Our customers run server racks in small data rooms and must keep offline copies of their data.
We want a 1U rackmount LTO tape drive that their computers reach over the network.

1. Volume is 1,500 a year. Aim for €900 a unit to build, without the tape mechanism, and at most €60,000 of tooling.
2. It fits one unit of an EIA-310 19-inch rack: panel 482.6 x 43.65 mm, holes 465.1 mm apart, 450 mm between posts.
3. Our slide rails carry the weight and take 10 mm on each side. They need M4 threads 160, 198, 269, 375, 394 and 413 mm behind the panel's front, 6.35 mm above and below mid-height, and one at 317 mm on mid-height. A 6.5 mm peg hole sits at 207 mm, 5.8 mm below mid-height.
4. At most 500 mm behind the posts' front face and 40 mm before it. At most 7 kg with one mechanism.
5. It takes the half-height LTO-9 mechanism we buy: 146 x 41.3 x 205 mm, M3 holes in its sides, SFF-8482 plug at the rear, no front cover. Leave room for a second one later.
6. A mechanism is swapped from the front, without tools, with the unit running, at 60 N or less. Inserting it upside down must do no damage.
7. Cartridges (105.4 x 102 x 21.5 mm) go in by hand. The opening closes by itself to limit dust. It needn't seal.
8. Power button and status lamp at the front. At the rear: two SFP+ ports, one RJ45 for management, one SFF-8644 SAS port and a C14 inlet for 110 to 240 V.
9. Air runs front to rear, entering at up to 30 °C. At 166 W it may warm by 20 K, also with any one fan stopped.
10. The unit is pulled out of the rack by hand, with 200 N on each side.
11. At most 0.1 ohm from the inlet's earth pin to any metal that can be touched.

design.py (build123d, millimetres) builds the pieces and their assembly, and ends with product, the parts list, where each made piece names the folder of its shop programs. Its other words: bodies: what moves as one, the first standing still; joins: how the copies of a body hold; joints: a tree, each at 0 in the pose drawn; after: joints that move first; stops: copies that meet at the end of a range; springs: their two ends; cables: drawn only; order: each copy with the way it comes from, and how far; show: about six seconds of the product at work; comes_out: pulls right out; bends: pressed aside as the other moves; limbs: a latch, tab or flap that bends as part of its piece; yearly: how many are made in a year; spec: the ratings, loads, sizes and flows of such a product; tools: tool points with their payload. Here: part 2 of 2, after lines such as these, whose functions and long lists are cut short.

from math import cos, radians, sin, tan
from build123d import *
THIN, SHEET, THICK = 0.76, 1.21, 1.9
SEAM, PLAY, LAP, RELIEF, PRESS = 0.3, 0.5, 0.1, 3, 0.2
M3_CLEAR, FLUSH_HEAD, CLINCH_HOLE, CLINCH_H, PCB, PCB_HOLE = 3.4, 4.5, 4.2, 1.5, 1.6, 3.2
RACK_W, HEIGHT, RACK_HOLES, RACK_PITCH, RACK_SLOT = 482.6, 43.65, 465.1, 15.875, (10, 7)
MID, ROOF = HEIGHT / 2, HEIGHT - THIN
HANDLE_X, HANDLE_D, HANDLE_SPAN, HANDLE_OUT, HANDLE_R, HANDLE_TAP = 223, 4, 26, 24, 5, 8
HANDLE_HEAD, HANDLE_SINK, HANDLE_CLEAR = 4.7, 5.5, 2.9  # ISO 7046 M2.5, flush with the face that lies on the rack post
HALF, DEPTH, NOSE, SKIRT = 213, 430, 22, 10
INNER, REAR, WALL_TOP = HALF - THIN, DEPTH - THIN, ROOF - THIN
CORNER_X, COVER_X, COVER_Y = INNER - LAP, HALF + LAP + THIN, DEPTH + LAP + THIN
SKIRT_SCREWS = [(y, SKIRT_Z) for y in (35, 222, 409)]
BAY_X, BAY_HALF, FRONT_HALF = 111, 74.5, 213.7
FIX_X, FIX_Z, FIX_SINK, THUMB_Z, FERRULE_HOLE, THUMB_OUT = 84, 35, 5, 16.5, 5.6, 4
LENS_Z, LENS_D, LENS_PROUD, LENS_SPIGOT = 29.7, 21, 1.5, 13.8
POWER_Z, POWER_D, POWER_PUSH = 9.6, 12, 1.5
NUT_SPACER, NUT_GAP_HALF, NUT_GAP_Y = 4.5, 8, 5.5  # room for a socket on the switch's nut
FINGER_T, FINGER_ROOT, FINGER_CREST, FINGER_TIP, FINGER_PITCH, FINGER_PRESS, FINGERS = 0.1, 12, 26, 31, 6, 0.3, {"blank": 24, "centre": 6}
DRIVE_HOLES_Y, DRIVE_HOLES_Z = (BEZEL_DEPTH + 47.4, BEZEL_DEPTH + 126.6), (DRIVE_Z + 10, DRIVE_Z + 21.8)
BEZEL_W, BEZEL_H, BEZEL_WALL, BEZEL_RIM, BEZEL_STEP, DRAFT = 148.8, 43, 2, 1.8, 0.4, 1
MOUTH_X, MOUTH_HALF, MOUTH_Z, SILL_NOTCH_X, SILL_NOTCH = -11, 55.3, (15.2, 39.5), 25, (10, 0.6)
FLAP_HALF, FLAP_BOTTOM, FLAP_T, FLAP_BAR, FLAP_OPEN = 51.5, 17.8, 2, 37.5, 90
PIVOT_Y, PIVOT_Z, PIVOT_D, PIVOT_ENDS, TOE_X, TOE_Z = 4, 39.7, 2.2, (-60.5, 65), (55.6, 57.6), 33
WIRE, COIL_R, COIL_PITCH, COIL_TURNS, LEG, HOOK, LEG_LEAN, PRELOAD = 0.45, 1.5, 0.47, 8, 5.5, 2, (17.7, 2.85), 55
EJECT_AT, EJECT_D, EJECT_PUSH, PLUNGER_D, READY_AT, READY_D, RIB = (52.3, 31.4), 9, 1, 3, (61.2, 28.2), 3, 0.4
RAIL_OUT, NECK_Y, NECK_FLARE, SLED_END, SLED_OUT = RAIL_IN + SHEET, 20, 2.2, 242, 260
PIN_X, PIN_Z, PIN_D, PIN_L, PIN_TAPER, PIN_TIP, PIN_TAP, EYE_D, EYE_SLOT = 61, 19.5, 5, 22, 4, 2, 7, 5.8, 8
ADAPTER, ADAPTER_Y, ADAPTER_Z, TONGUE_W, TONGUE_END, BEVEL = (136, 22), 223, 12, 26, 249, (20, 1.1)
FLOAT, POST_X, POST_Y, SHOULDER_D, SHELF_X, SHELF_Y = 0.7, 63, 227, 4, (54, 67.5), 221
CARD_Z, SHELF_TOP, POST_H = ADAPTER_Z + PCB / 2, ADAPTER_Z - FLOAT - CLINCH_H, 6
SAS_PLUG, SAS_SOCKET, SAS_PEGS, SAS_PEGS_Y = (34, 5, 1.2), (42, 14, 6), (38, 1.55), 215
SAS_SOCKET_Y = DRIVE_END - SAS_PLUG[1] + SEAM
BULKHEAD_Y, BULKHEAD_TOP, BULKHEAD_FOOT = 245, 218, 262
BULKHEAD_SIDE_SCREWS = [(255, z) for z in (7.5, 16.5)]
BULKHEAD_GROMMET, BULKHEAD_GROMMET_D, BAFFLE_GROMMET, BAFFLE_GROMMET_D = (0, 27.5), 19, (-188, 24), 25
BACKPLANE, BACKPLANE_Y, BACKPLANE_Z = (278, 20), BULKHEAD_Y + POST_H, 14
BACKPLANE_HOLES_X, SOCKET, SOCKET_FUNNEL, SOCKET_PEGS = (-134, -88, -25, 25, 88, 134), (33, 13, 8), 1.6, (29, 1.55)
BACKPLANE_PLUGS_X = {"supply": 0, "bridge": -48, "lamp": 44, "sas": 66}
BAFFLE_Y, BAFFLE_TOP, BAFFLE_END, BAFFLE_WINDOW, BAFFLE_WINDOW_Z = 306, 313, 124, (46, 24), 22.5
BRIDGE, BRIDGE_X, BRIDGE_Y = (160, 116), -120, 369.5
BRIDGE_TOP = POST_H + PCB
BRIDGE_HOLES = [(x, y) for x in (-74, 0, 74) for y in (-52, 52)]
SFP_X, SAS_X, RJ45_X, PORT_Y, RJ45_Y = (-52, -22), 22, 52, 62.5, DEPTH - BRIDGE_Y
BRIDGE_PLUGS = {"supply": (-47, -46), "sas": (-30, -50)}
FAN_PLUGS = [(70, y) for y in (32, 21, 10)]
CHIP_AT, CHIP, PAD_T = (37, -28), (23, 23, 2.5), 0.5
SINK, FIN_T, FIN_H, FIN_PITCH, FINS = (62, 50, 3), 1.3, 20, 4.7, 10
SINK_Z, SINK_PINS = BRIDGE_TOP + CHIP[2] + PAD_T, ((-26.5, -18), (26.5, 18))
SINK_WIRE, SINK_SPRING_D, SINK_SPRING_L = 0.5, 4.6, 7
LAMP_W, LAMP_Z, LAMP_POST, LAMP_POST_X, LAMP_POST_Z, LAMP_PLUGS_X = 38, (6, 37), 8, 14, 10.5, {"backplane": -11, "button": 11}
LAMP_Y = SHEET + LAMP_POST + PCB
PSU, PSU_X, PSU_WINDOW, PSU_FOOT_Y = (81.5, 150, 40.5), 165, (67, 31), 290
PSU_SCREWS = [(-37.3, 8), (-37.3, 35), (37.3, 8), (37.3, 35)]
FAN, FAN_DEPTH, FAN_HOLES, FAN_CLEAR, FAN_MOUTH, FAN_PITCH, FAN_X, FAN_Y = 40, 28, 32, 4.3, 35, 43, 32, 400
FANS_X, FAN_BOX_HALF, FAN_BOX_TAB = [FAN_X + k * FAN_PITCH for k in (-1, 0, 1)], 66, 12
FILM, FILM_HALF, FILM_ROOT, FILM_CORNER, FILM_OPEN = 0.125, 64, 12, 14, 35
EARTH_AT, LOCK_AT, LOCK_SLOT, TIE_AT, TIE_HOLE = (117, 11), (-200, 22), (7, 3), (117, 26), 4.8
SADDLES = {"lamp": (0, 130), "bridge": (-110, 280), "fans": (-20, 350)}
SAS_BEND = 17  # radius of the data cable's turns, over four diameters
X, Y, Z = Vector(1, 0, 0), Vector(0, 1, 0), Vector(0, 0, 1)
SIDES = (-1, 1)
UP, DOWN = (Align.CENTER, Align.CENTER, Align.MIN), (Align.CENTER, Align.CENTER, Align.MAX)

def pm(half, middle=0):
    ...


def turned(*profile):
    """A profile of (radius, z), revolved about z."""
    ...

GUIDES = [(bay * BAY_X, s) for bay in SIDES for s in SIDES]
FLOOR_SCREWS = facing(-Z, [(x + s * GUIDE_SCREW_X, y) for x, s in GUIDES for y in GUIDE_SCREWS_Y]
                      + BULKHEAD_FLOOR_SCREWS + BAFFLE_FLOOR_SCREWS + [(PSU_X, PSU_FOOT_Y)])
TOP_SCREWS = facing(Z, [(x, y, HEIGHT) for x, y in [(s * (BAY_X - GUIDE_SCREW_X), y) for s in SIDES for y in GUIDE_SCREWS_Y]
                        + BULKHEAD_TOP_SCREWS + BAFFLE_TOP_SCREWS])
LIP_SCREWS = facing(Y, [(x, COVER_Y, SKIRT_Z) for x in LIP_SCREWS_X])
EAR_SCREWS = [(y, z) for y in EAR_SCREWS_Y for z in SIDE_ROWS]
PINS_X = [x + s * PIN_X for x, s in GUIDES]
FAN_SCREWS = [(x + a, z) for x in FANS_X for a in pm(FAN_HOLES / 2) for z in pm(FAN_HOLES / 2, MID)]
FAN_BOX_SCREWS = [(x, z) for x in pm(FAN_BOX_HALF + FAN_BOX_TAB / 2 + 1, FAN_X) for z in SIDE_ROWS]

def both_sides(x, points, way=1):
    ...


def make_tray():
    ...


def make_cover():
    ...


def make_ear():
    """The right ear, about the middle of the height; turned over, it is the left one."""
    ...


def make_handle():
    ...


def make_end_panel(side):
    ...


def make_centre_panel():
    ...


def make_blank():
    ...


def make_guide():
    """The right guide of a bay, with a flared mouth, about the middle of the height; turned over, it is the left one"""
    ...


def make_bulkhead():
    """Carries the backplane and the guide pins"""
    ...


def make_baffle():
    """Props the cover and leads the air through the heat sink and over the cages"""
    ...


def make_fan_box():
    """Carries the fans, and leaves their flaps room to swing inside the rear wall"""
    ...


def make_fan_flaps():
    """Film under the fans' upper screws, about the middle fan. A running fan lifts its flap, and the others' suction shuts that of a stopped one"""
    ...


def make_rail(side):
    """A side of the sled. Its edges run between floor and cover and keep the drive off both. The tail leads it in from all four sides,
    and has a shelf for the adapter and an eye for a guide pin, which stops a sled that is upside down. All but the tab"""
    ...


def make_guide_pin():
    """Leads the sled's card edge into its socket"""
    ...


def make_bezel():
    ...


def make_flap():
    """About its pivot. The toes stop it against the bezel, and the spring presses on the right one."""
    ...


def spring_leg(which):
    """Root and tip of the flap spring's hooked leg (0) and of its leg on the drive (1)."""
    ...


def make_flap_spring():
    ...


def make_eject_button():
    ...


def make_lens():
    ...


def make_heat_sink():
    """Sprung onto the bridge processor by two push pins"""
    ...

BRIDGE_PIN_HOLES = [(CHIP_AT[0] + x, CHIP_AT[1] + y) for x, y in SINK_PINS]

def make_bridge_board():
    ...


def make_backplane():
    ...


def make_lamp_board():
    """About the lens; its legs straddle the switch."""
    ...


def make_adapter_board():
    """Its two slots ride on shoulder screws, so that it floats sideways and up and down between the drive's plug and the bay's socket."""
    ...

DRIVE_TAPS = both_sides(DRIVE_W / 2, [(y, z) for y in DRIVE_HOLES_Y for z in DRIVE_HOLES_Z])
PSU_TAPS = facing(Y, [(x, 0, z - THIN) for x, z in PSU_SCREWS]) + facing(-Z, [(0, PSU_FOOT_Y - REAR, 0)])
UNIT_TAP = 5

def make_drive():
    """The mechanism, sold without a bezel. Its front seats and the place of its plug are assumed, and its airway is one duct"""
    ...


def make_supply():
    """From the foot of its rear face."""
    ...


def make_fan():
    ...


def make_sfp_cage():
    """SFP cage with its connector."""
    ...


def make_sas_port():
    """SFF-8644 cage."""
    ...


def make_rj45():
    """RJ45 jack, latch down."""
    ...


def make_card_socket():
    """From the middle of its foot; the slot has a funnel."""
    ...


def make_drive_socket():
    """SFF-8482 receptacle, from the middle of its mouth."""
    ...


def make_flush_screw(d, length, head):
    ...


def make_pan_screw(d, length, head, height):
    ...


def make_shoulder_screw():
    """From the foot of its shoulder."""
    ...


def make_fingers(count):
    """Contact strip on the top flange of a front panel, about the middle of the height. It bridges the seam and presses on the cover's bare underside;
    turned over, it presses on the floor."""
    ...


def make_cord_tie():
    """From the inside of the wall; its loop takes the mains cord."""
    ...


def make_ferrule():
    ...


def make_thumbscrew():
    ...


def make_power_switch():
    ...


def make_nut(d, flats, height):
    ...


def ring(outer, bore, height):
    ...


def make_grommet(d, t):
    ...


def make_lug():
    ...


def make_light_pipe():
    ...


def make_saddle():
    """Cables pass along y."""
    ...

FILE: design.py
def make_push_pin():
    """From the underside of the board."""
    head = SINK_Z + SINK[2] + SINK_SPRING_L - POST_H
    return turned((0, -3), (1, -3), (2, -0.4), (2, 0), (1.5, 0), (1.5, head), (2.8, head), (2.8, head + 1.5), (0, head + 1.5))


SLED, BLANK, BOARD = Pos(X=-BAY_X), Pos(X=BAY_X), Pos(BRIDGE_X, BRIDGE_Y, BRIDGE_TOP)

TO_FRONT, TO_REAR, TURNED_OVER = Rot(X=90), Rot(X=-90), Rot(Y=180)
PIVOT = Vector(MOUTH_X - BAY_X, PIVOT_Y, PIVOT_Z)
SPRING_AT = PIVOT + (TOE_X[1] + 0.5) * X
THUMBS = [Vector(x + s * FIX_X, 0, THUMB_Z) for x, s in GUIDES]
EJECT, POWER = Vector(EJECT_AT[0] - BAY_X, 0, EJECT_AT[1]), Vector(0, 0, POWER_Z)
EARTH = Pos(EARTH_AT[0], REAR, EARTH_AT[1]) * TO_FRONT

if __name__ == "__main__":
    ear, handle, guide, pin, fan = make_ear(), make_handle(), make_guide(), make_guide_pin(), make_fan()
    flush, pan = make_flush_screw(3, 4, FLUSH_HEAD), make_pan_screw(3, 5, 5.6, 2.4)
    handle_screw = make_flush_screw(2.5, 8, HANDLE_SINK) & Cylinder(HANDLE_HEAD / 2, 8, align=DOWN)
    fan_screw, shoulder_screw = make_pan_screw(4.2, 9.5, 8, 3.5), make_shoulder_screw()
    toothed_washer, earth_nut = ring(8, 4.3, 0.5), make_nut(4, 7, 3.2)
    standoff, ferrule, thumbscrew = ring(CLINCH_HOLE, 3, POST_H), make_ferrule(), make_thumbscrew()
    floor_standoff = standoff + ring(CLINCH_HOLE + PRESS, 3, THIN)
    clinch_nut, saddle = ring(6.3, 3, CLINCH_H) + ring(CLINCH_HOLE, 3, -0.9), make_saddle()
    cage, socket, push_pin = make_sfp_cage(), make_card_socket(), make_push_pin()
    lamp_post = turned((0, 0), (2.5, 0), (2.5, LAMP_POST), (1.5, LAMP_POST), (1.5, 2), (0, 2))
    blank_fingers, centre_fingers = make_fingers(FINGERS["blank"]), make_fingers(FINGERS["centre"])
    sink_spring = ring(SINK_SPRING_D, SINK_SPRING_D - 2 * SINK_WIRE, SINK_SPRING_L)
    drive_holes = [(y, DRIVE_HOLES_Z[0]) for y in DRIVE_HOLES_Y]
    assembly = Compound(children=[
        Location() * make_tray(),  # Tray-1
        Location() * make_cover(),  # Cover-1
        *[Pos(Z=MID) * turn * ear for turn in (TURNED_OVER, Rot())],  # Rack ear
        *[Pos(x, 0, MID) * handle for x in pm(HANDLE_X)],  # Handle
        *[Pos(x, THICK, z) * TO_REAR * handle_screw for x in pm(HANDLE_X) for z in pm(HANDLE_SPAN / 2, MID)],  # Handle screw
        Location() * make_end_panel(-1),  # Left panel-1
        Location() * make_end_panel(1),  # Right panel-1
        Location() * make_centre_panel(),  # Centre panel-1
        *[Pos(p.X, (FIX_SINK - FLUSH_HEAD) / 2, FIX_Z) * TO_FRONT * flush for p in THUMBS],  # Panel screw
        Pos(Z=LENS_Z) * TO_FRONT * make_lens(),  # Lamp lens-1
        Pos(POWER) * TO_FRONT * make_power_switch(),  # Power switch-1
        Pos(POWER) * TO_FRONT * ring(10, 7.8, 3),  # Power lamp-1
        Pos(POWER) * TO_FRONT * turned((0, -2), (3.85, -2), (3.85, 2.7), (3.5, 3), (0, 3)),  # Power button-1
        Pos(POWER + SHEET * Y) * TO_REAR * ring(14, POWER_D + 0.2, NUT_SPACER),  # Switch spacer-1
        Pos(POWER + (SHEET + NUT_SPACER) * Y) * TO_REAR * make_nut(POWER_D, 14, 2),  # Switch nut-1
        *[Pos(Z=MID) * turn * centre_fingers for turn in (TURNED_OVER, Rot())],  # Panel fingers
        Pos(0, LAMP_Y, LENS_Z) * TO_FRONT * make_lamp_board(),  # Lamp board-1
        *[Pos(x, SHEET, LAMP_POST_Z) * TO_REAR * lamp_post for x in pm(LAMP_POST_X)],  # Lamp standoff
        *[Pos(x, LAMP_Y, LAMP_POST_Z) * TO_REAR * pan for x in pm(LAMP_POST_X)],  # Lamp screw
        *[Pos(x, 0, MID) * (TURNED_OVER if s < 0 else Rot()) * guide for x, s in GUIDES],  # Bay guide
        *[Pos(p + 2 * SHEET * Y) * TO_REAR * clinch_nut for p in THUMBS],  # Guide nut
        Location() * make_bulkhead(),  # Bulkhead-1
        *[Pos(x, BULKHEAD_Y, PIN_Z) * TO_FRONT * pin for x in PINS_X],  # Guide pin
        *[Pos(x, BULKHEAD_Y + SHEET, PIN_Z) * TO_REAR * pan for x in PINS_X],  # Pin screw
        *[Pos(x, BULKHEAD_Y, BACKPLANE_Z) * TO_REAR * standoff for x in BACKPLANE_HOLES_X],  # Backplane standoff
        Pos(0, BACKPLANE_Y, BACKPLANE_Z) * TO_REAR * make_backplane(),  # Backplane-1
        *[Pos(x, BACKPLANE_Y, CARD_Z) * socket for x in pm(BAY_X)],  # Bay socket
        *[Pos(x, BACKPLANE_Y + PCB, BACKPLANE_Z) * TO_REAR * pan for x in BACKPLANE_HOLES_X],  # Backplane screw
        Pos(BULKHEAD_GROMMET[0], BULKHEAD_Y, BULKHEAD_GROMMET[1]) * TO_REAR * make_grommet(BULKHEAD_GROMMET_D, SHEET),  # Bulkhead grommet-1
        Location() * make_baffle(),  # Air baffle-1
        Pos(BAFFLE_GROMMET[0], BAFFLE_Y, BAFFLE_GROMMET[1]) * TO_REAR * make_grommet(BAFFLE_GROMMET_D, THIN),  # Baffle grommet-1
        *[Pos(BRIDGE_X + x, BRIDGE_Y + y) * floor_standoff for x, y in BRIDGE_HOLES],  # Floor standoff
        BOARD * Pos(Z=-PCB) * make_bridge_board(),  # Bridge board-1
        *[BOARD * Pos(x, y) * pan for x, y in BRIDGE_HOLES],  # Bridge screw
        *[BOARD * Pos(x, PORT_Y) * cage for x in SFP_X],  # SFP cage
        BOARD * Pos(SAS_X, PORT_Y) * make_sas_port(),  # SAS port-1
        BOARD * Pos(RJ45_X, RJ45_Y) * make_rj45(),  # RJ45 jack-1
        BOARD * Pos(*CHIP_AT) * Box(*CHIP, align=UP),  # Processor-1
        BOARD * Pos(*CHIP_AT, CHIP[2]) * Box(*CHIP[:2], PAD_T, align=UP),  # Thermal pad-1
        BOARD * Pos(*CHIP_AT, SINK_Z - BRIDGE_TOP) * make_heat_sink(),  # Heat sink-1
        *[BOARD * Pos(x, y, SINK_Z + SINK[2] - BRIDGE_TOP) * sink_spring for x, y in BRIDGE_PIN_HOLES],  # Sink spring
        *[BOARD * Pos(x, y, -PCB) * push_pin for x, y in BRIDGE_PIN_HOLES],  # Push pin

        Pos(PSU_X, REAR, THIN) * make_supply(),  # Power supply-1
        *[Pos(PSU_X + x, DEPTH, z) * TO_REAR * pan for x, z in PSU_SCREWS],  # Supply screw
        Pos(TIE_AT[0], REAR, TIE_AT[1]) * TO_REAR * make_cord_tie(),  # Cord tie-1
        Location() * make_fan_box(),  # Fan box-1
        *[Pos(x, DEPTH, z) * TO_REAR * pan for x, z in FAN_BOX_SCREWS],  # Fan box screw

        *[Pos(x, FAN_Y, MID) * TO_REAR * fan for x in FANS_X],  # Fan
        Pos(FAN_X, FAN_Y + THIN + FILM, MID) * TO_FRONT * make_fan_flaps(),  # Fan flaps-1
        *[Pos(x, FAN_Y + THIN + FILM * (z > MID), z) * TO_REAR * fan_screw for x, z in FAN_SCREWS],  # Fan screw
        EARTH * Pos(Z=-THIN) * Rot(X=180) * make_pan_screw(4, 12, 8, 3.1),  # Earth stud-1
        *[EARTH * Pos(Z=z) * toothed_washer for z in (0, 4.5)],  # Toothed washer
        *[EARTH * Pos(Z=z) * earth_nut for z in (0.5, 5)],  # Earth nut
        EARTH * Pos(Z=3.7) * make_lug(),  # Earth lug-1
        *[Pos(*at, THIN) * Rot(Z=90 * (name != "lamp")) * saddle for name, at in SADDLES.items()],  # Cable saddle
        *[p * flush for p in FLOOR_SCREWS],  # Floor screw
        *[p * flush for p in both_sides(HALF, EAR_SCREWS + BULKHEAD_SIDE_SCREWS)],  # Wall screw
        *[p * flush for p in TOP_SCREWS + both_sides(COVER_X, SKIRT_SCREWS) + LIP_SCREWS],  # Cover screw
        SLED * make_drive(),  # Tape drive-1
        Pos(EJECT) * TO_REAR * Pos(Z=BEZEL_WALL + 1) * Cylinder(PLUNGER_D / 2, 7, align=UP),  # Eject plunger-1
        Pos(EJECT) * TO_FRONT * make_eject_button(),  # Eject button-1
        SLED * make_bezel(),  # Bezel-1
        SLED * Pos(READY_AT[0], 0, READY_AT[1]) * TO_FRONT * make_light_pipe(),  # Light pipe-1
        Pos(PIVOT) * make_flap(),  # Flap-1
        Pos(SPRING_AT) * make_flap_spring(),  # Flap spring-1
        SLED * make_rail(-1),  # Left sled rail-1
        SLED * make_rail(1),  # Right sled rail-1
        *[SLED * p * flush for p in both_sides(RAIL_OUT, drive_holes)],  # Drive screw
        *[SLED * Pos(x, POST_Y, SHELF_TOP) * clinch_nut for x in pm(POST_X)],  # Sled nut
        SLED * Pos(0, ADAPTER_Y, ADAPTER_Z) * make_adapter_board(),  # Adapter board-1
        SLED * Pos(0, SAS_SOCKET_Y, ADAPTER_Z + PCB + SAS_SOCKET[2] / 2) * make_drive_socket(),  # Drive socket-1
        *[SLED * Pos(x, POST_Y, ADAPTER_Z - FLOAT) * shoulder_screw for x in pm(POST_X)],  # Adapter screw
        BLANK * make_blank(),  # Blank-1
        *[BLANK * Pos(Z=MID) * turn * blank_fingers for turn in (TURNED_OVER, Rot())],  # Blank fingers
        *[Pos(p) * TO_FRONT * ferrule for p in THUMBS],  # Ferrule
        *[Pos(p) * TO_FRONT * thumbscrew for p in THUMBS],  # Thumbscrew
    ])


def named(name, last, first=1):
    return [f"{name}-{n}" for n in range(first, last + 1)]


def made(folder, material, finish, **more):
    return {"folder": folder, "material": material, "finish": finish, **more}


def bought(name, material, finish, **more):
    return {"bought": name, "material": material, "finish": finish, **more}


def thread(d, pitch, start, end, male=True):
    return [{"male": male, "d": d, "pitch": pitch, "from": [0, 0, start], "to": [0, 0, end]}]


def tapped(places, depth):
    """The M3 holes of a bought unit."""
    return [{"male": False, "d": 3, "pitch": 0.5, "from": p.position, "to": (p * Pos(Z=-depth)).position} for p in places]


def put(names, way, travel=60):
    return {"put": [names] if isinstance(names, str) else names, "from": way, "travel": travel}


def group(name, first, *steps):
    return {"group": name, "steps": [{"put": [first] if isinstance(first, str) else first}, *steps]}


def harness(cores, apart, *points):
    """Leads side by side; a core is its diameter and colour."""
    return [{"d": d, "finish": f"{colour} plastic", "through": [["frame", Vector(p) + apart * (n - (len(cores) - 1) / 2), way] for p, way in points]}
            for n, (d, colour) in enumerate(cores)]


def wires(d, colours):
    return [(d, colour) for colour in colours.split()]


def backplane_plug(name):
    return BACKPLANE_PLUGS_X[name], BACKPLANE_Y + PCB + 8, BACKPLANE_Z


def bridge_plug(x, y):
    return BRIDGE_X + x, BRIDGE_Y + y, BRIDGE_TOP + 7


CASE, FRONT, BLACK, ZINC = "#54585d paint", "#727375 paint", "#1c1c1e plastic", "zinc steel"
GALVANISED, STRONG, PLASTIC = "galvanised steel DX51D", "structural steel S355", "PC-ABS V0"
DRIVE = "LTO-9 half-height SAS tape drive, 12 V and 5 V, 35 W"
SWITCH = "latching push switch 12 mm with ring lamp, 12 V 0.2 W"
CAPTIVE = "captive panel thumbscrew M3, press-in, float 0.5"
FLUSH = bought("countersunk screw M3x4, undercut head 4.5, cross recess", "steel", "blackened steel", threads=thread(3, 0.5, -0.75, -4))
M3X5, CLINCH = {"bought": "ISO7045 M3x5"}, {"bought": "CLINCH M3"}
THUMB_JOINTS, UNDONE = ["sled left", "sled right", "blank left", "blank right"], 360 * THUMB_OUT / 0.5
FAN_FLAPS = {f"fan flap {n}": x for n, x in enumerate(FANS_X, 1)}
THROUGH_BAFFLE = Vector(BAFFLE_GROMMET[0], BAFFLE_Y, BAFFLE_GROMMET[1])
SAS_END = Vector(bridge_plug(*BRIDGE_PLUGS["sas"]))

product = {
    "name": "1U rack LTO tape drive with Ethernet",
    "yearly": 1500,
    "pieces": {
        # Only faces that show are coated. Insides, laps, ear legs, port openings and countersinks stay bare, so each screwed joint bonds its piece to the earthed tray.
        "Tray": made("tray", GALVANISED, CASE, inside=ZINC),
        "Cover": made("cover", GALVANISED, CASE, inside=ZINC),
        "Rack ear": made("rack_ear", STRONG, FRONT),
        "Handle": made("handle", STRONG, "#141414 paint"),
        "Left panel": made("left_panel", GALVANISED, FRONT, inside=ZINC),
        "Right panel": made("right_panel", GALVANISED, FRONT, inside=ZINC),
        "Centre panel": made("centre_panel", GALVANISED, FRONT, inside=ZINC),
        "Blank": made("blank", GALVANISED, FRONT, inside=ZINC),
        "Left sled rail": made("left_rail", GALVANISED, FRONT, inside=ZINC),
        "Right sled rail": made("right_rail", GALVANISED, FRONT, inside=ZINC),
        "Bay guide": made("bay_guide", GALVANISED, ZINC),
        "Bulkhead": made("bulkhead", GALVANISED, ZINC),
        "Air baffle": made("air_baffle", GALVANISED, ZINC),
        "Fan box": made("fan_box", GALVANISED, ZINC),
        "Fan flaps": made("fan_flaps", "PC V0", BLACK, flexible=True),
        "Guide pin": made("guide_pin", "free-cutting steel 11SMnPb30", ZINC),
        "Bezel": made("bezel", PLASTIC, BLACK),
        "Flap": made("flap", PLASTIC, BLACK),
        "Eject button": made("eject_button", PLASTIC, BLACK),
        "Flap spring": made("flap_spring", "stainless spring steel 301", "stainless steel", flexible=True),
        "Lamp lens": made("lamp_lens", "PC", "translucent white plastic"),
        "Heat sink": made("heat_sink", "aluminium 6063-T6", "aluminium"),
        "Sink spring": made("sink_spring", "stainless steel 304", "stainless steel"),
        # the bridge board has its supply and management copper, but no data lanes
        "Bridge board": made("bridge_board", "FR4", "green"),
        "Backplane": made("backplane", "FR4", "green"),
        "Adapter board": made("adapter_board", "FR4", "green"),
        "Lamp board": made("lamp_board", "FR4", "black"),
        "Tape drive": bought(DRIVE, "steel", "#3c3e42 paint", grams=1400, threads=tapped(DRIVE_TAPS, UNIT_TAP)),
        "Eject plunger": bought(DRIVE, "acetal (POM)", BLACK, grams=0.1),
        "Light pipe": bought("press-in light pipe 3 mm", "PC", "#3fd060 clear plastic"),
        # the supply's fan is as strong as the others, so it still moves 1.8 l/s when they hold its intake 175 Pa under the room
        "Power supply": bought("enclosed 1U server power supply 110-240 V, 12 V 350 W, with fused C14 inlet, remote on and own fan 40 x 28 18 CFM 300 Pa", "steel", ZINC, grams=650,
                               threads=tapped(PSU_TAPS, UNIT_TAP)),
        "Fan": bought("fan 40 x 28 12 V 6 W 18 CFM 300 Pa", "PBT-GF30 V0", BLACK, grams=45),
        "Power switch": bought(SWITCH, "stainless steel 304", "stainless steel", grams=7, threads=thread(POWER_D, 0.75, 0, -12)),
        "Power lamp": bought(SWITCH, "PC", "#d8f5dc clear plastic"),
        "Power button": bought(SWITCH, "stainless steel 304", "stainless steel", grams=1),
        "Switch spacer": bought("spacer 14 x 12.2 x 4.5", "brass", "nickel"),
        "Switch nut": bought("panel nut M12x0.75, 14 across flats", "brass", "nickel", threads=thread(POWER_D, 0.75, 0, 2, False)),
        "Ferrule": bought(CAPTIVE, "steel", "blackened steel"),
        "Thumbscrew": bought(CAPTIVE, "steel", "blackened steel", threads=thread(3, 0.5, -0.4, -4.2)),
        "Processor": bought("iSCSI to SAS bridge processor, BGA-484, 15 W", "silicon", "nickel", grams=4),
        "Thermal pad": bought("thermal pad 23 x 23 x 0.5, 5 W/mK", "silicone", "grey rubber"),
        "Push pin": bought("heat sink push pin 3 mm", "PA6", BLACK, flexible=True),
        "SFP cage": bought("SFP+ cage with connector and EMI fingers", "nickel silver", "nickel", grams=6),
        "SAS port": bought("SFF-8644 receptacle with cage and EMI fingers", "nickel silver", "nickel", grams=8),
        "RJ45 jack": bought("shielded RJ45 jack with gigabit magnetics and EMI fingers", "PBT-GF30 V0", "nickel", grams=6),
        "Bay socket": bought("card-edge socket for a 1.6 board, 12 V 10 A with signal pairs", "PBT-GF30 V0", BLACK),
        "Drive socket": bought("SFF-8482 receptacle, right angle", "PBT-GF30 V0", BLACK),
        "Bulkhead grommet": bought("grommet for a 19 hole in 1.2 sheet", "rubber", "black rubber"),
        "Baffle grommet": bought("grommet for a 25 hole in 0.8 sheet", "rubber", "black rubber"),
        "Cable saddle": bought("self-adhesive wire saddle 19 x 19 x 24", "PA6", "white plastic"),
        "Earth stud": {"bought": "ISO7045 M4x12"},
        "Toothed washer": bought("toothed washer DIN 6797 M4", "steel", ZINC),
        "Earth lug": bought("ring terminal M4", "copper", "tin"),
        "Earth nut": {"bought": "ISO4032 M4"},
        "Cord tie": bought("releasable push-mount cable tie for a 4.8 hole", "PA6", BLACK, flexible=True),
        **{name: bought(f"stick-on EMI finger strip, tinned beryllium copper 0.1, {FINGERS[on] * FINGER_PITCH} long", "phosphor bronze", "tin", flexible=True)
           for name, on in (("Blank fingers", "blank"), ("Panel fingers", "centre"))},
        "Lamp standoff": bought("weld standoff M3 x 8 for capacitor-discharge welding", "steel", ZINC, threads=thread(3, 0.5, LAMP_POST, 2, False)),
        "Floor standoff": bought("self-clinching standoff M3x6 for sheet from 0.63", "steel", ZINC, threads=thread(3, 0.5, POST_H, 0, False)),
        "Backplane standoff": {"bought": "STANDOFF M3x6"}, "Guide nut": CLINCH, "Sled nut": CLINCH,
        # machine screws carry a locking patch; M3 in sheet is tightened to 0.4 Nm
        "Panel screw": FLUSH, "Floor screw": FLUSH, "Wall screw": FLUSH, "Cover screw": FLUSH, "Drive screw": FLUSH,
        "Pin screw": M3X5, "Backplane screw": M3X5, "Bridge screw": M3X5, "Supply screw": M3X5, "Lamp screw": M3X5, "Fan box screw": M3X5,
        "Adapter screw": bought("shoulder screw M3x4, shoulder 4 x 3, cross recess", "steel", ZINC, threads=thread(3, 0.5, 0, -4)),
        "Fan screw": {"bought": "TAPPING 4.2x9.5"},
        "Handle screw": bought("countersunk screw ISO 7046 M2.5x8, cross recess", "steel", "blackened steel", threads=thread(2.5, 0.45, -1.5, -8)),
    },
    "bodies": {
        "frame": ["Tray-1"],
        "sled": ["Tape drive-1", "Bezel-1", "Light pipe-1", "Flap spring-1", "Left sled rail-1", "Right sled rail-1", "Adapter board-1", "Drive socket-1",
                 *named("Drive screw", 4), *named("Sled nut", 2), *named("Adapter screw", 2), *named("Ferrule", 2)],
        "blank": ["Blank-1", *named("Ferrule", 4, 3), *named("Blank fingers", 2)],
        "flap": ["Flap-1"], "eject": ["Eject plunger-1", "Eject button-1"], "power": ["Power button-1"],
        **{f"{name} screw": [f"Thumbscrew-{n}"] for n, name in enumerate(THUMB_JOINTS, 1)},
    },
    "joins": [
        *[[c, "Tray-1", "press"] for c in named("Floor standoff", 6)],
        *[[c, "Bulkhead-1", "press"] for c in named("Backplane standoff", 6)],
        *[[f"{c}-{n}", f"{side} sled rail-1", "press"] for c in ("Sled nut", "Ferrule") for n, side in enumerate(("Left", "Right"), 1)],
        *[[f"Guide nut-{n}", f"Bay guide-{n}", "press"] for n in range(1, 5)],
        *[[c, "Centre panel-1", "weld"] for c in named("Lamp standoff", 2)],
        *[[c, on, "glue"] for name, on in (("Blank fingers", "Blank-1"), ("Panel fingers", "Centre panel-1")) for c in named(name, 2)],
        *[[c, "Tray-1", "glue"] for c in named("Cable saddle", 3)],
        *[[c, "Blank-1", "press"] for c in named("Ferrule", 4, 3)],
        *[[c, "Bridge board-1", "solder"] for c in ["Processor-1", "SAS port-1", "RJ45 jack-1", *named("SFP cage", 2)]],
        *[[c, "Backplane-1", "solder"] for c in named("Bay socket", 2)],
        *[[c, "Bridge board-1", "snap"] for c in named("Push pin", 2)],
        ["Thermal pad-1", "Heat sink-1", "glue"],  # it is only tacky, and the sink's springs hold it
        ["Drive socket-1", "Adapter board-1", "solder"], ["Lamp lens-1", "Centre panel-1", "glue"],
        ["Bezel-1", "Tape drive-1", "snap"], ["Light pipe-1", "Bezel-1", "press"], ["Eject button-1", "Eject plunger-1", "press"],
        ["Bulkhead grommet-1", "Bulkhead-1", "snap"], ["Baffle grommet-1", "Air baffle-1", "snap"], ["Cord tie-1", "Tray-1", "snap"],
    ],
    "joints": [
        # a thumbscrew rides on its sled or blank, but its thread runs in a nut of the frame
        *[{"name": name, "type": "screw", "on": name.split()[0], "moves": f"{name} screw", "at": at, "axis": -Y, "pitch": 0.5, "range": [0, UNDONE], "comes_out": True}
          for name, at in zip(THUMB_JOINTS, THUMBS)],
        *[{"name": name, "type": "slide", "on": "frame", "moves": name, "at": [x, 0, MID], "axis": -Y, "range": [0, way], "comes_out": True,
           "after": {f"{name} left": UNDONE, f"{name} right": UNDONE}} for name, x, way in (("sled", -BAY_X, SLED_OUT), ("blank", BAY_X, 2 * NOSE))],
        {"name": "flap", "type": "hinge", "on": "sled", "moves": "flap", "at": PIVOT, "axis": X, "range": [0, FLAP_OPEN]},
        {"name": "eject", "type": "slide", "on": "sled", "moves": "eject", "at": EJECT, "axis": Y, "range": [0, EJECT_PUSH]},
        {"name": "power", "type": "slide", "on": "frame", "moves": "power", "at": POWER, "axis": Y, "range": [0, POWER_PUSH]},
    ],
    "stops": [
        {"joint": "sled", "at": 0, "between": ["Left sled rail-1", "Bay guide-1"]},
        {"joint": "blank", "at": 0, "between": ["Blank-1", "Bay guide-3"]},
        {"joint": "flap", "at": 0, "between": ["Flap-1", "Bezel-1"]},
        {"joint": "flap", "at": FLAP_OPEN, "between": ["Flap-1", "Tape drive-1"]},
        {"joint": "eject", "at": 0, "between": ["Eject button-1", "Bezel-1"]},
        {"joint": "eject", "at": EJECT_PUSH, "between": ["Eject button-1", "Tape drive-1"]},
        {"joint": "power", "at": POWER_PUSH, "between": ["Power button-1", "Power switch-1"]},
        *[{"joint": name, "at": at, "between": [f"Thumbscrew-{n}", f"Ferrule-{n}"]} for n, name in enumerate(THUMB_JOINTS, 1) for at in (0, UNDONE)],
    ],
    "limbs": [{"name": name, "of": "Fan flaps-1", "box": [[x - FAN_X - FAN_PITCH / 2, -FAN, -1], [x - FAN_X + FAN_PITCH / 2, FILM_ROOT, 1]],
               "at": [x, FAN_Y + THIN, MID + FILM_ROOT], "axis": X, "range": [0, FILM_OPEN]} for name, x in FAN_FLAPS.items()],
    "bends": [["Blank fingers-1", "Tray-1"], ["Blank fingers-2", "Cover-1"]],
    "springs": [{"copy": "Flap spring-1", "from": ["sled", SPRING_AT + spring_leg(1)[1]], "to": ["flap", SPRING_AT + spring_leg(0)[1] - HOOK * X]}],
    "cables": [
        *harness([(4, "red"), (1.3, "green"), (4, "black")], 3 * Z,
                 ((PSU_X + 20, REAR - PSU[1], 20), -Y), ((PSU_X - 10, 268, 20), -X), ((30, 284, 29), -X), (backplane_plug("supply"), -Y)),
        *harness(wires(1.8, "red red black black"), 1.4 * (X + Z), (backplane_plug("bridge"), Y), ((*SADDLES["bridge"], 8), -X), ((-168, 280, 18), -X),
                 (THROUGH_BAFFLE + 4 * (Z - X), Y), ((-180, 326, 32), X), (bridge_plug(*BRIDGE_PLUGS["supply"]), -Z)),
        # SFF-8087 cable; its last turn is an angled plug
        *harness(wires(4, "blue"), X, (backplane_plug("sas"), Y), ((35, 294, 14), -X), ((*SADDLES["bridge"], 19), -X), ((-164, 282, 27), -X),
                 (THROUGH_BAFFLE + Vector(3, -4, 5), Y), (SAS_END + SAS_BEND * (Z - X), X), (SAS_END, -Z)),
        *harness(wires(1.3, "red black green black"), X + Z, ((LAMP_PLUGS_X["backplane"], LAMP_Y + 6, LENS_Z), Y), ((*SADDLES["lamp"], 18), Y),
                 ((BULKHEAD_GROMMET[0], BACKPLANE_Y, BULKHEAD_GROMMET[1]), Y), ((22, 274, 27), X), (backplane_plug("lamp"), -Y)),
        *[lead for s, colours in zip(SIDES, ("green black", "red black")) for lead in harness(  # the switch's contact, and its ring lamp
            wires(1.3, colours), 5 * X, (POWER + 20 * Y + 2.5 * s * Z, Y), ((9, 38 - 3 * s, 20), Z), ((LAMP_PLUGS_X["button"] + s, LAMP_Y + 6, LENS_Z), -Y))],
        *[lead for n, (x, plug) in enumerate(zip(FANS_X, FAN_PLUGS)) for lead in harness(
            wires(1, "black red yellow blue"), 0.8 * (X + Z), ((x + 17, FAN_Y - FAN_DEPTH, 31), -Y), ((*SADDLES["fans"], 18 - 5 * n), -X),
            ((-44, BRIDGE_Y + plug[1] - 14, 26), Y), (bridge_plug(*plug), -Z))],
        *harness(wires(2.5, "green"), X, ((PSU_X - PSU[0] / 2, REAR - 30, 30), -X), ((EARTH_AT[0], REAR - 16, 36), Y), ((EARTH_AT[0], REAR - 6, EARTH_AT[1] + 14), -Z)),
    ],
    "order": [
        {"put": ["Tray-1"]},
        put(named("Floor standoff", 6), -Z),
        *[step for n in range(1, 5) for step in (group(f"guide {n}", f"Bay guide-{n}", put(f"Guide nut-{n}", Y, 10)), put(f"@guide {n}", Z))],
        put(named("Floor screw", 8), -Z),
        group("backplane", "Backplane-1", put(named("Bay socket", 2), -Y)),
        group("bulkhead", "Bulkhead-1", put(named("Backplane standoff", 6), -Y), put(named("Guide pin", 4), -Y), put(named("Pin screw", 4), Y),
              put("Bulkhead grommet-1", -Y), put("@backplane", Y), put(named("Backplane screw", 6), Y)),
        put("@bulkhead", Z),
        put("Earth stud-1", Y), *[put(c, -Y) for c in ("Toothed washer-1", "Earth nut-1", "Earth lug-1", "Toothed washer-2", "Earth nut-2")],

        put("Power supply-1", Z), put(named("Supply screw", 4), Y), put("Cord tie-1", Y),
        group("sink", "Heat sink-1", put("Thermal pad-1", -Z)),
        group("bridge", "Bridge board-1", put(["Processor-1", "SAS port-1", "RJ45 jack-1", *named("SFP cage", 2)], Z), put("@sink", Z),
              put(named("Sink spring", 2), Z), put(named("Push pin", 2), Z)),
        {"put": ["@bridge"], "path": [-5 * Y, 60 * Z]}, put(named("Bridge screw", 6), Z),
        group("fans", "Fan box-1", put(named("Fan", 3), -Y), put("Fan flaps-1", Y), put(named("Fan screw", 12), Y)),
        put("@fans", Z), put(named("Fan box screw", 4), Y),
        group("baffle", "Air baffle-1", put("Baffle grommet-1", -Y)),
        put("@baffle", Z), put(named("Floor screw", len(FLOOR_SCREWS), 9), -Z), put(named("Cable saddle", 3), Z),

        group("centre", "Centre panel-1", put(named("Lamp standoff", 2), Y), put(["Power switch-1", "Power lamp-1", "Power button-1"], -Y), put("Switch spacer-1", Y),
              put("Switch nut-1", Y), put("Lamp lens-1", -Y), put("Lamp board-1", Y), put(named("Lamp screw", 2), Y), put(named("Panel fingers", 2), Y)),
        put("@centre", -Y),
        *[step for n in (1, 2) for step in (
            group(f"ear {n}", f"Rack ear-{n}", put(f"Handle-{n}", -Y), put(named("Handle screw", 2 * n, 2 * n - 1), Y)),
            put(f"@ear {n}", -Y), put(named("Wall screw", 6 * n, 6 * n - 5), SIDES[n - 1] * X))],
        put(["Left panel-1", "Right panel-1"], -Y), put(named("Panel screw", 4), -Y),
        # the harnesses are plugged before the cover goes on
        put("Cover-1", Z), put(named("Cover screw", 8), Z), put(named("Cover screw", 11, 9), -X), put(named("Cover screw", 14, 12), X),
        put(named("Cover screw", 18, 15), Y),
        group("flap", "Flap-1", put("Flap spring-1", X)),
        group("bezel", "Bezel-1", put("Light pipe-1", -Y), put("@flap", Y)),
        *[group(f"{side} rail", f"{side} sled rail-1", put(f"Sled nut-{n}", Z), put([f"Ferrule-{n}", f"Thumbscrew-{n}"], -Y))
          for n, side in enumerate(("Left", "Right"), 1)],
        group("adapter", "Adapter board-1", put("Drive socket-1", Z)),
        group("sled", ["Tape drive-1", "Eject plunger-1"], put("Eject button-1", -Y), put("@bezel", -Y), put("@adapter", Y),
              *[step for n, side in enumerate(("Left", "Right"), 1) for way in [SIDES[n - 1] * X] for step in (
                  put(f"@{side} rail", way), put(named("Drive screw", 2 * n, 2 * n - 1), way))],
              put(named("Adapter screw", 2), Z)),
        put("@sled", -Y, SLED_OUT),  # sled and blank go in with their thumbscrews drawn back, which are tightened last
        group("blank", "Blank-1", put(["Ferrule-3", "Thumbscrew-3"], -Y), put(["Ferrule-4", "Thumbscrew-4"], -Y), put(named("Blank fingers", 2), Y)),
        put("@blank", -Y),
    ],
    "show": [
        {"move": {"power": POWER_PUSH}, "seconds": 0.3}, {"move": {"power": 0, **dict.fromkeys(FAN_FLAPS, FILM_OPEN)}, "light": True, "seconds": 0.4},
        {"move": {"flap": FLAP_OPEN}, "seconds": 0.8}, {"move": {"eject": EJECT_PUSH}, "seconds": 0.6}, {"move": {"eject": 0}, "seconds": 0.3}, {"move": {"flap": 0}, "seconds": 0.5},
        {"move": {"sled left": UNDONE, "sled right": UNDONE}, "seconds": 0.8},
        {"move": {"sled": 150}, "seconds": 1}, {"move": {"sled": 0}, "seconds": 1}, {"move": {"sled left": 0, "sled right": 0}, "seconds": 0.6},
    ],
    "spec": {
        "size": [RACK_W, None, 44], "grams": 6100, "volts": 230, "watts": 166,
        "mates": [["Rack ear-1", "rack 19 1U"], ["SFP cage-1", "SFP cage"], ["RJ45 jack-1", "RJ45 jack"], ["Power supply-1", "C14"], ["Fan-1", "fan 40"]],
        "swap": {"pull": -Y, "grip": "Thumbscrew-1", "release": "sled left", "tools": False, "undo": named("Thumbscrew", 2)},  # both screws release it
        "air": {"in": -Y, "watts": 166, "rise": 20, "inlet": 30},
        "loads": [{"on": "Handle-1", "newtons": 200, "way": -Y, "at": [-HANDLE_X, -HANDLE_OUT, MID]}],
    },
}
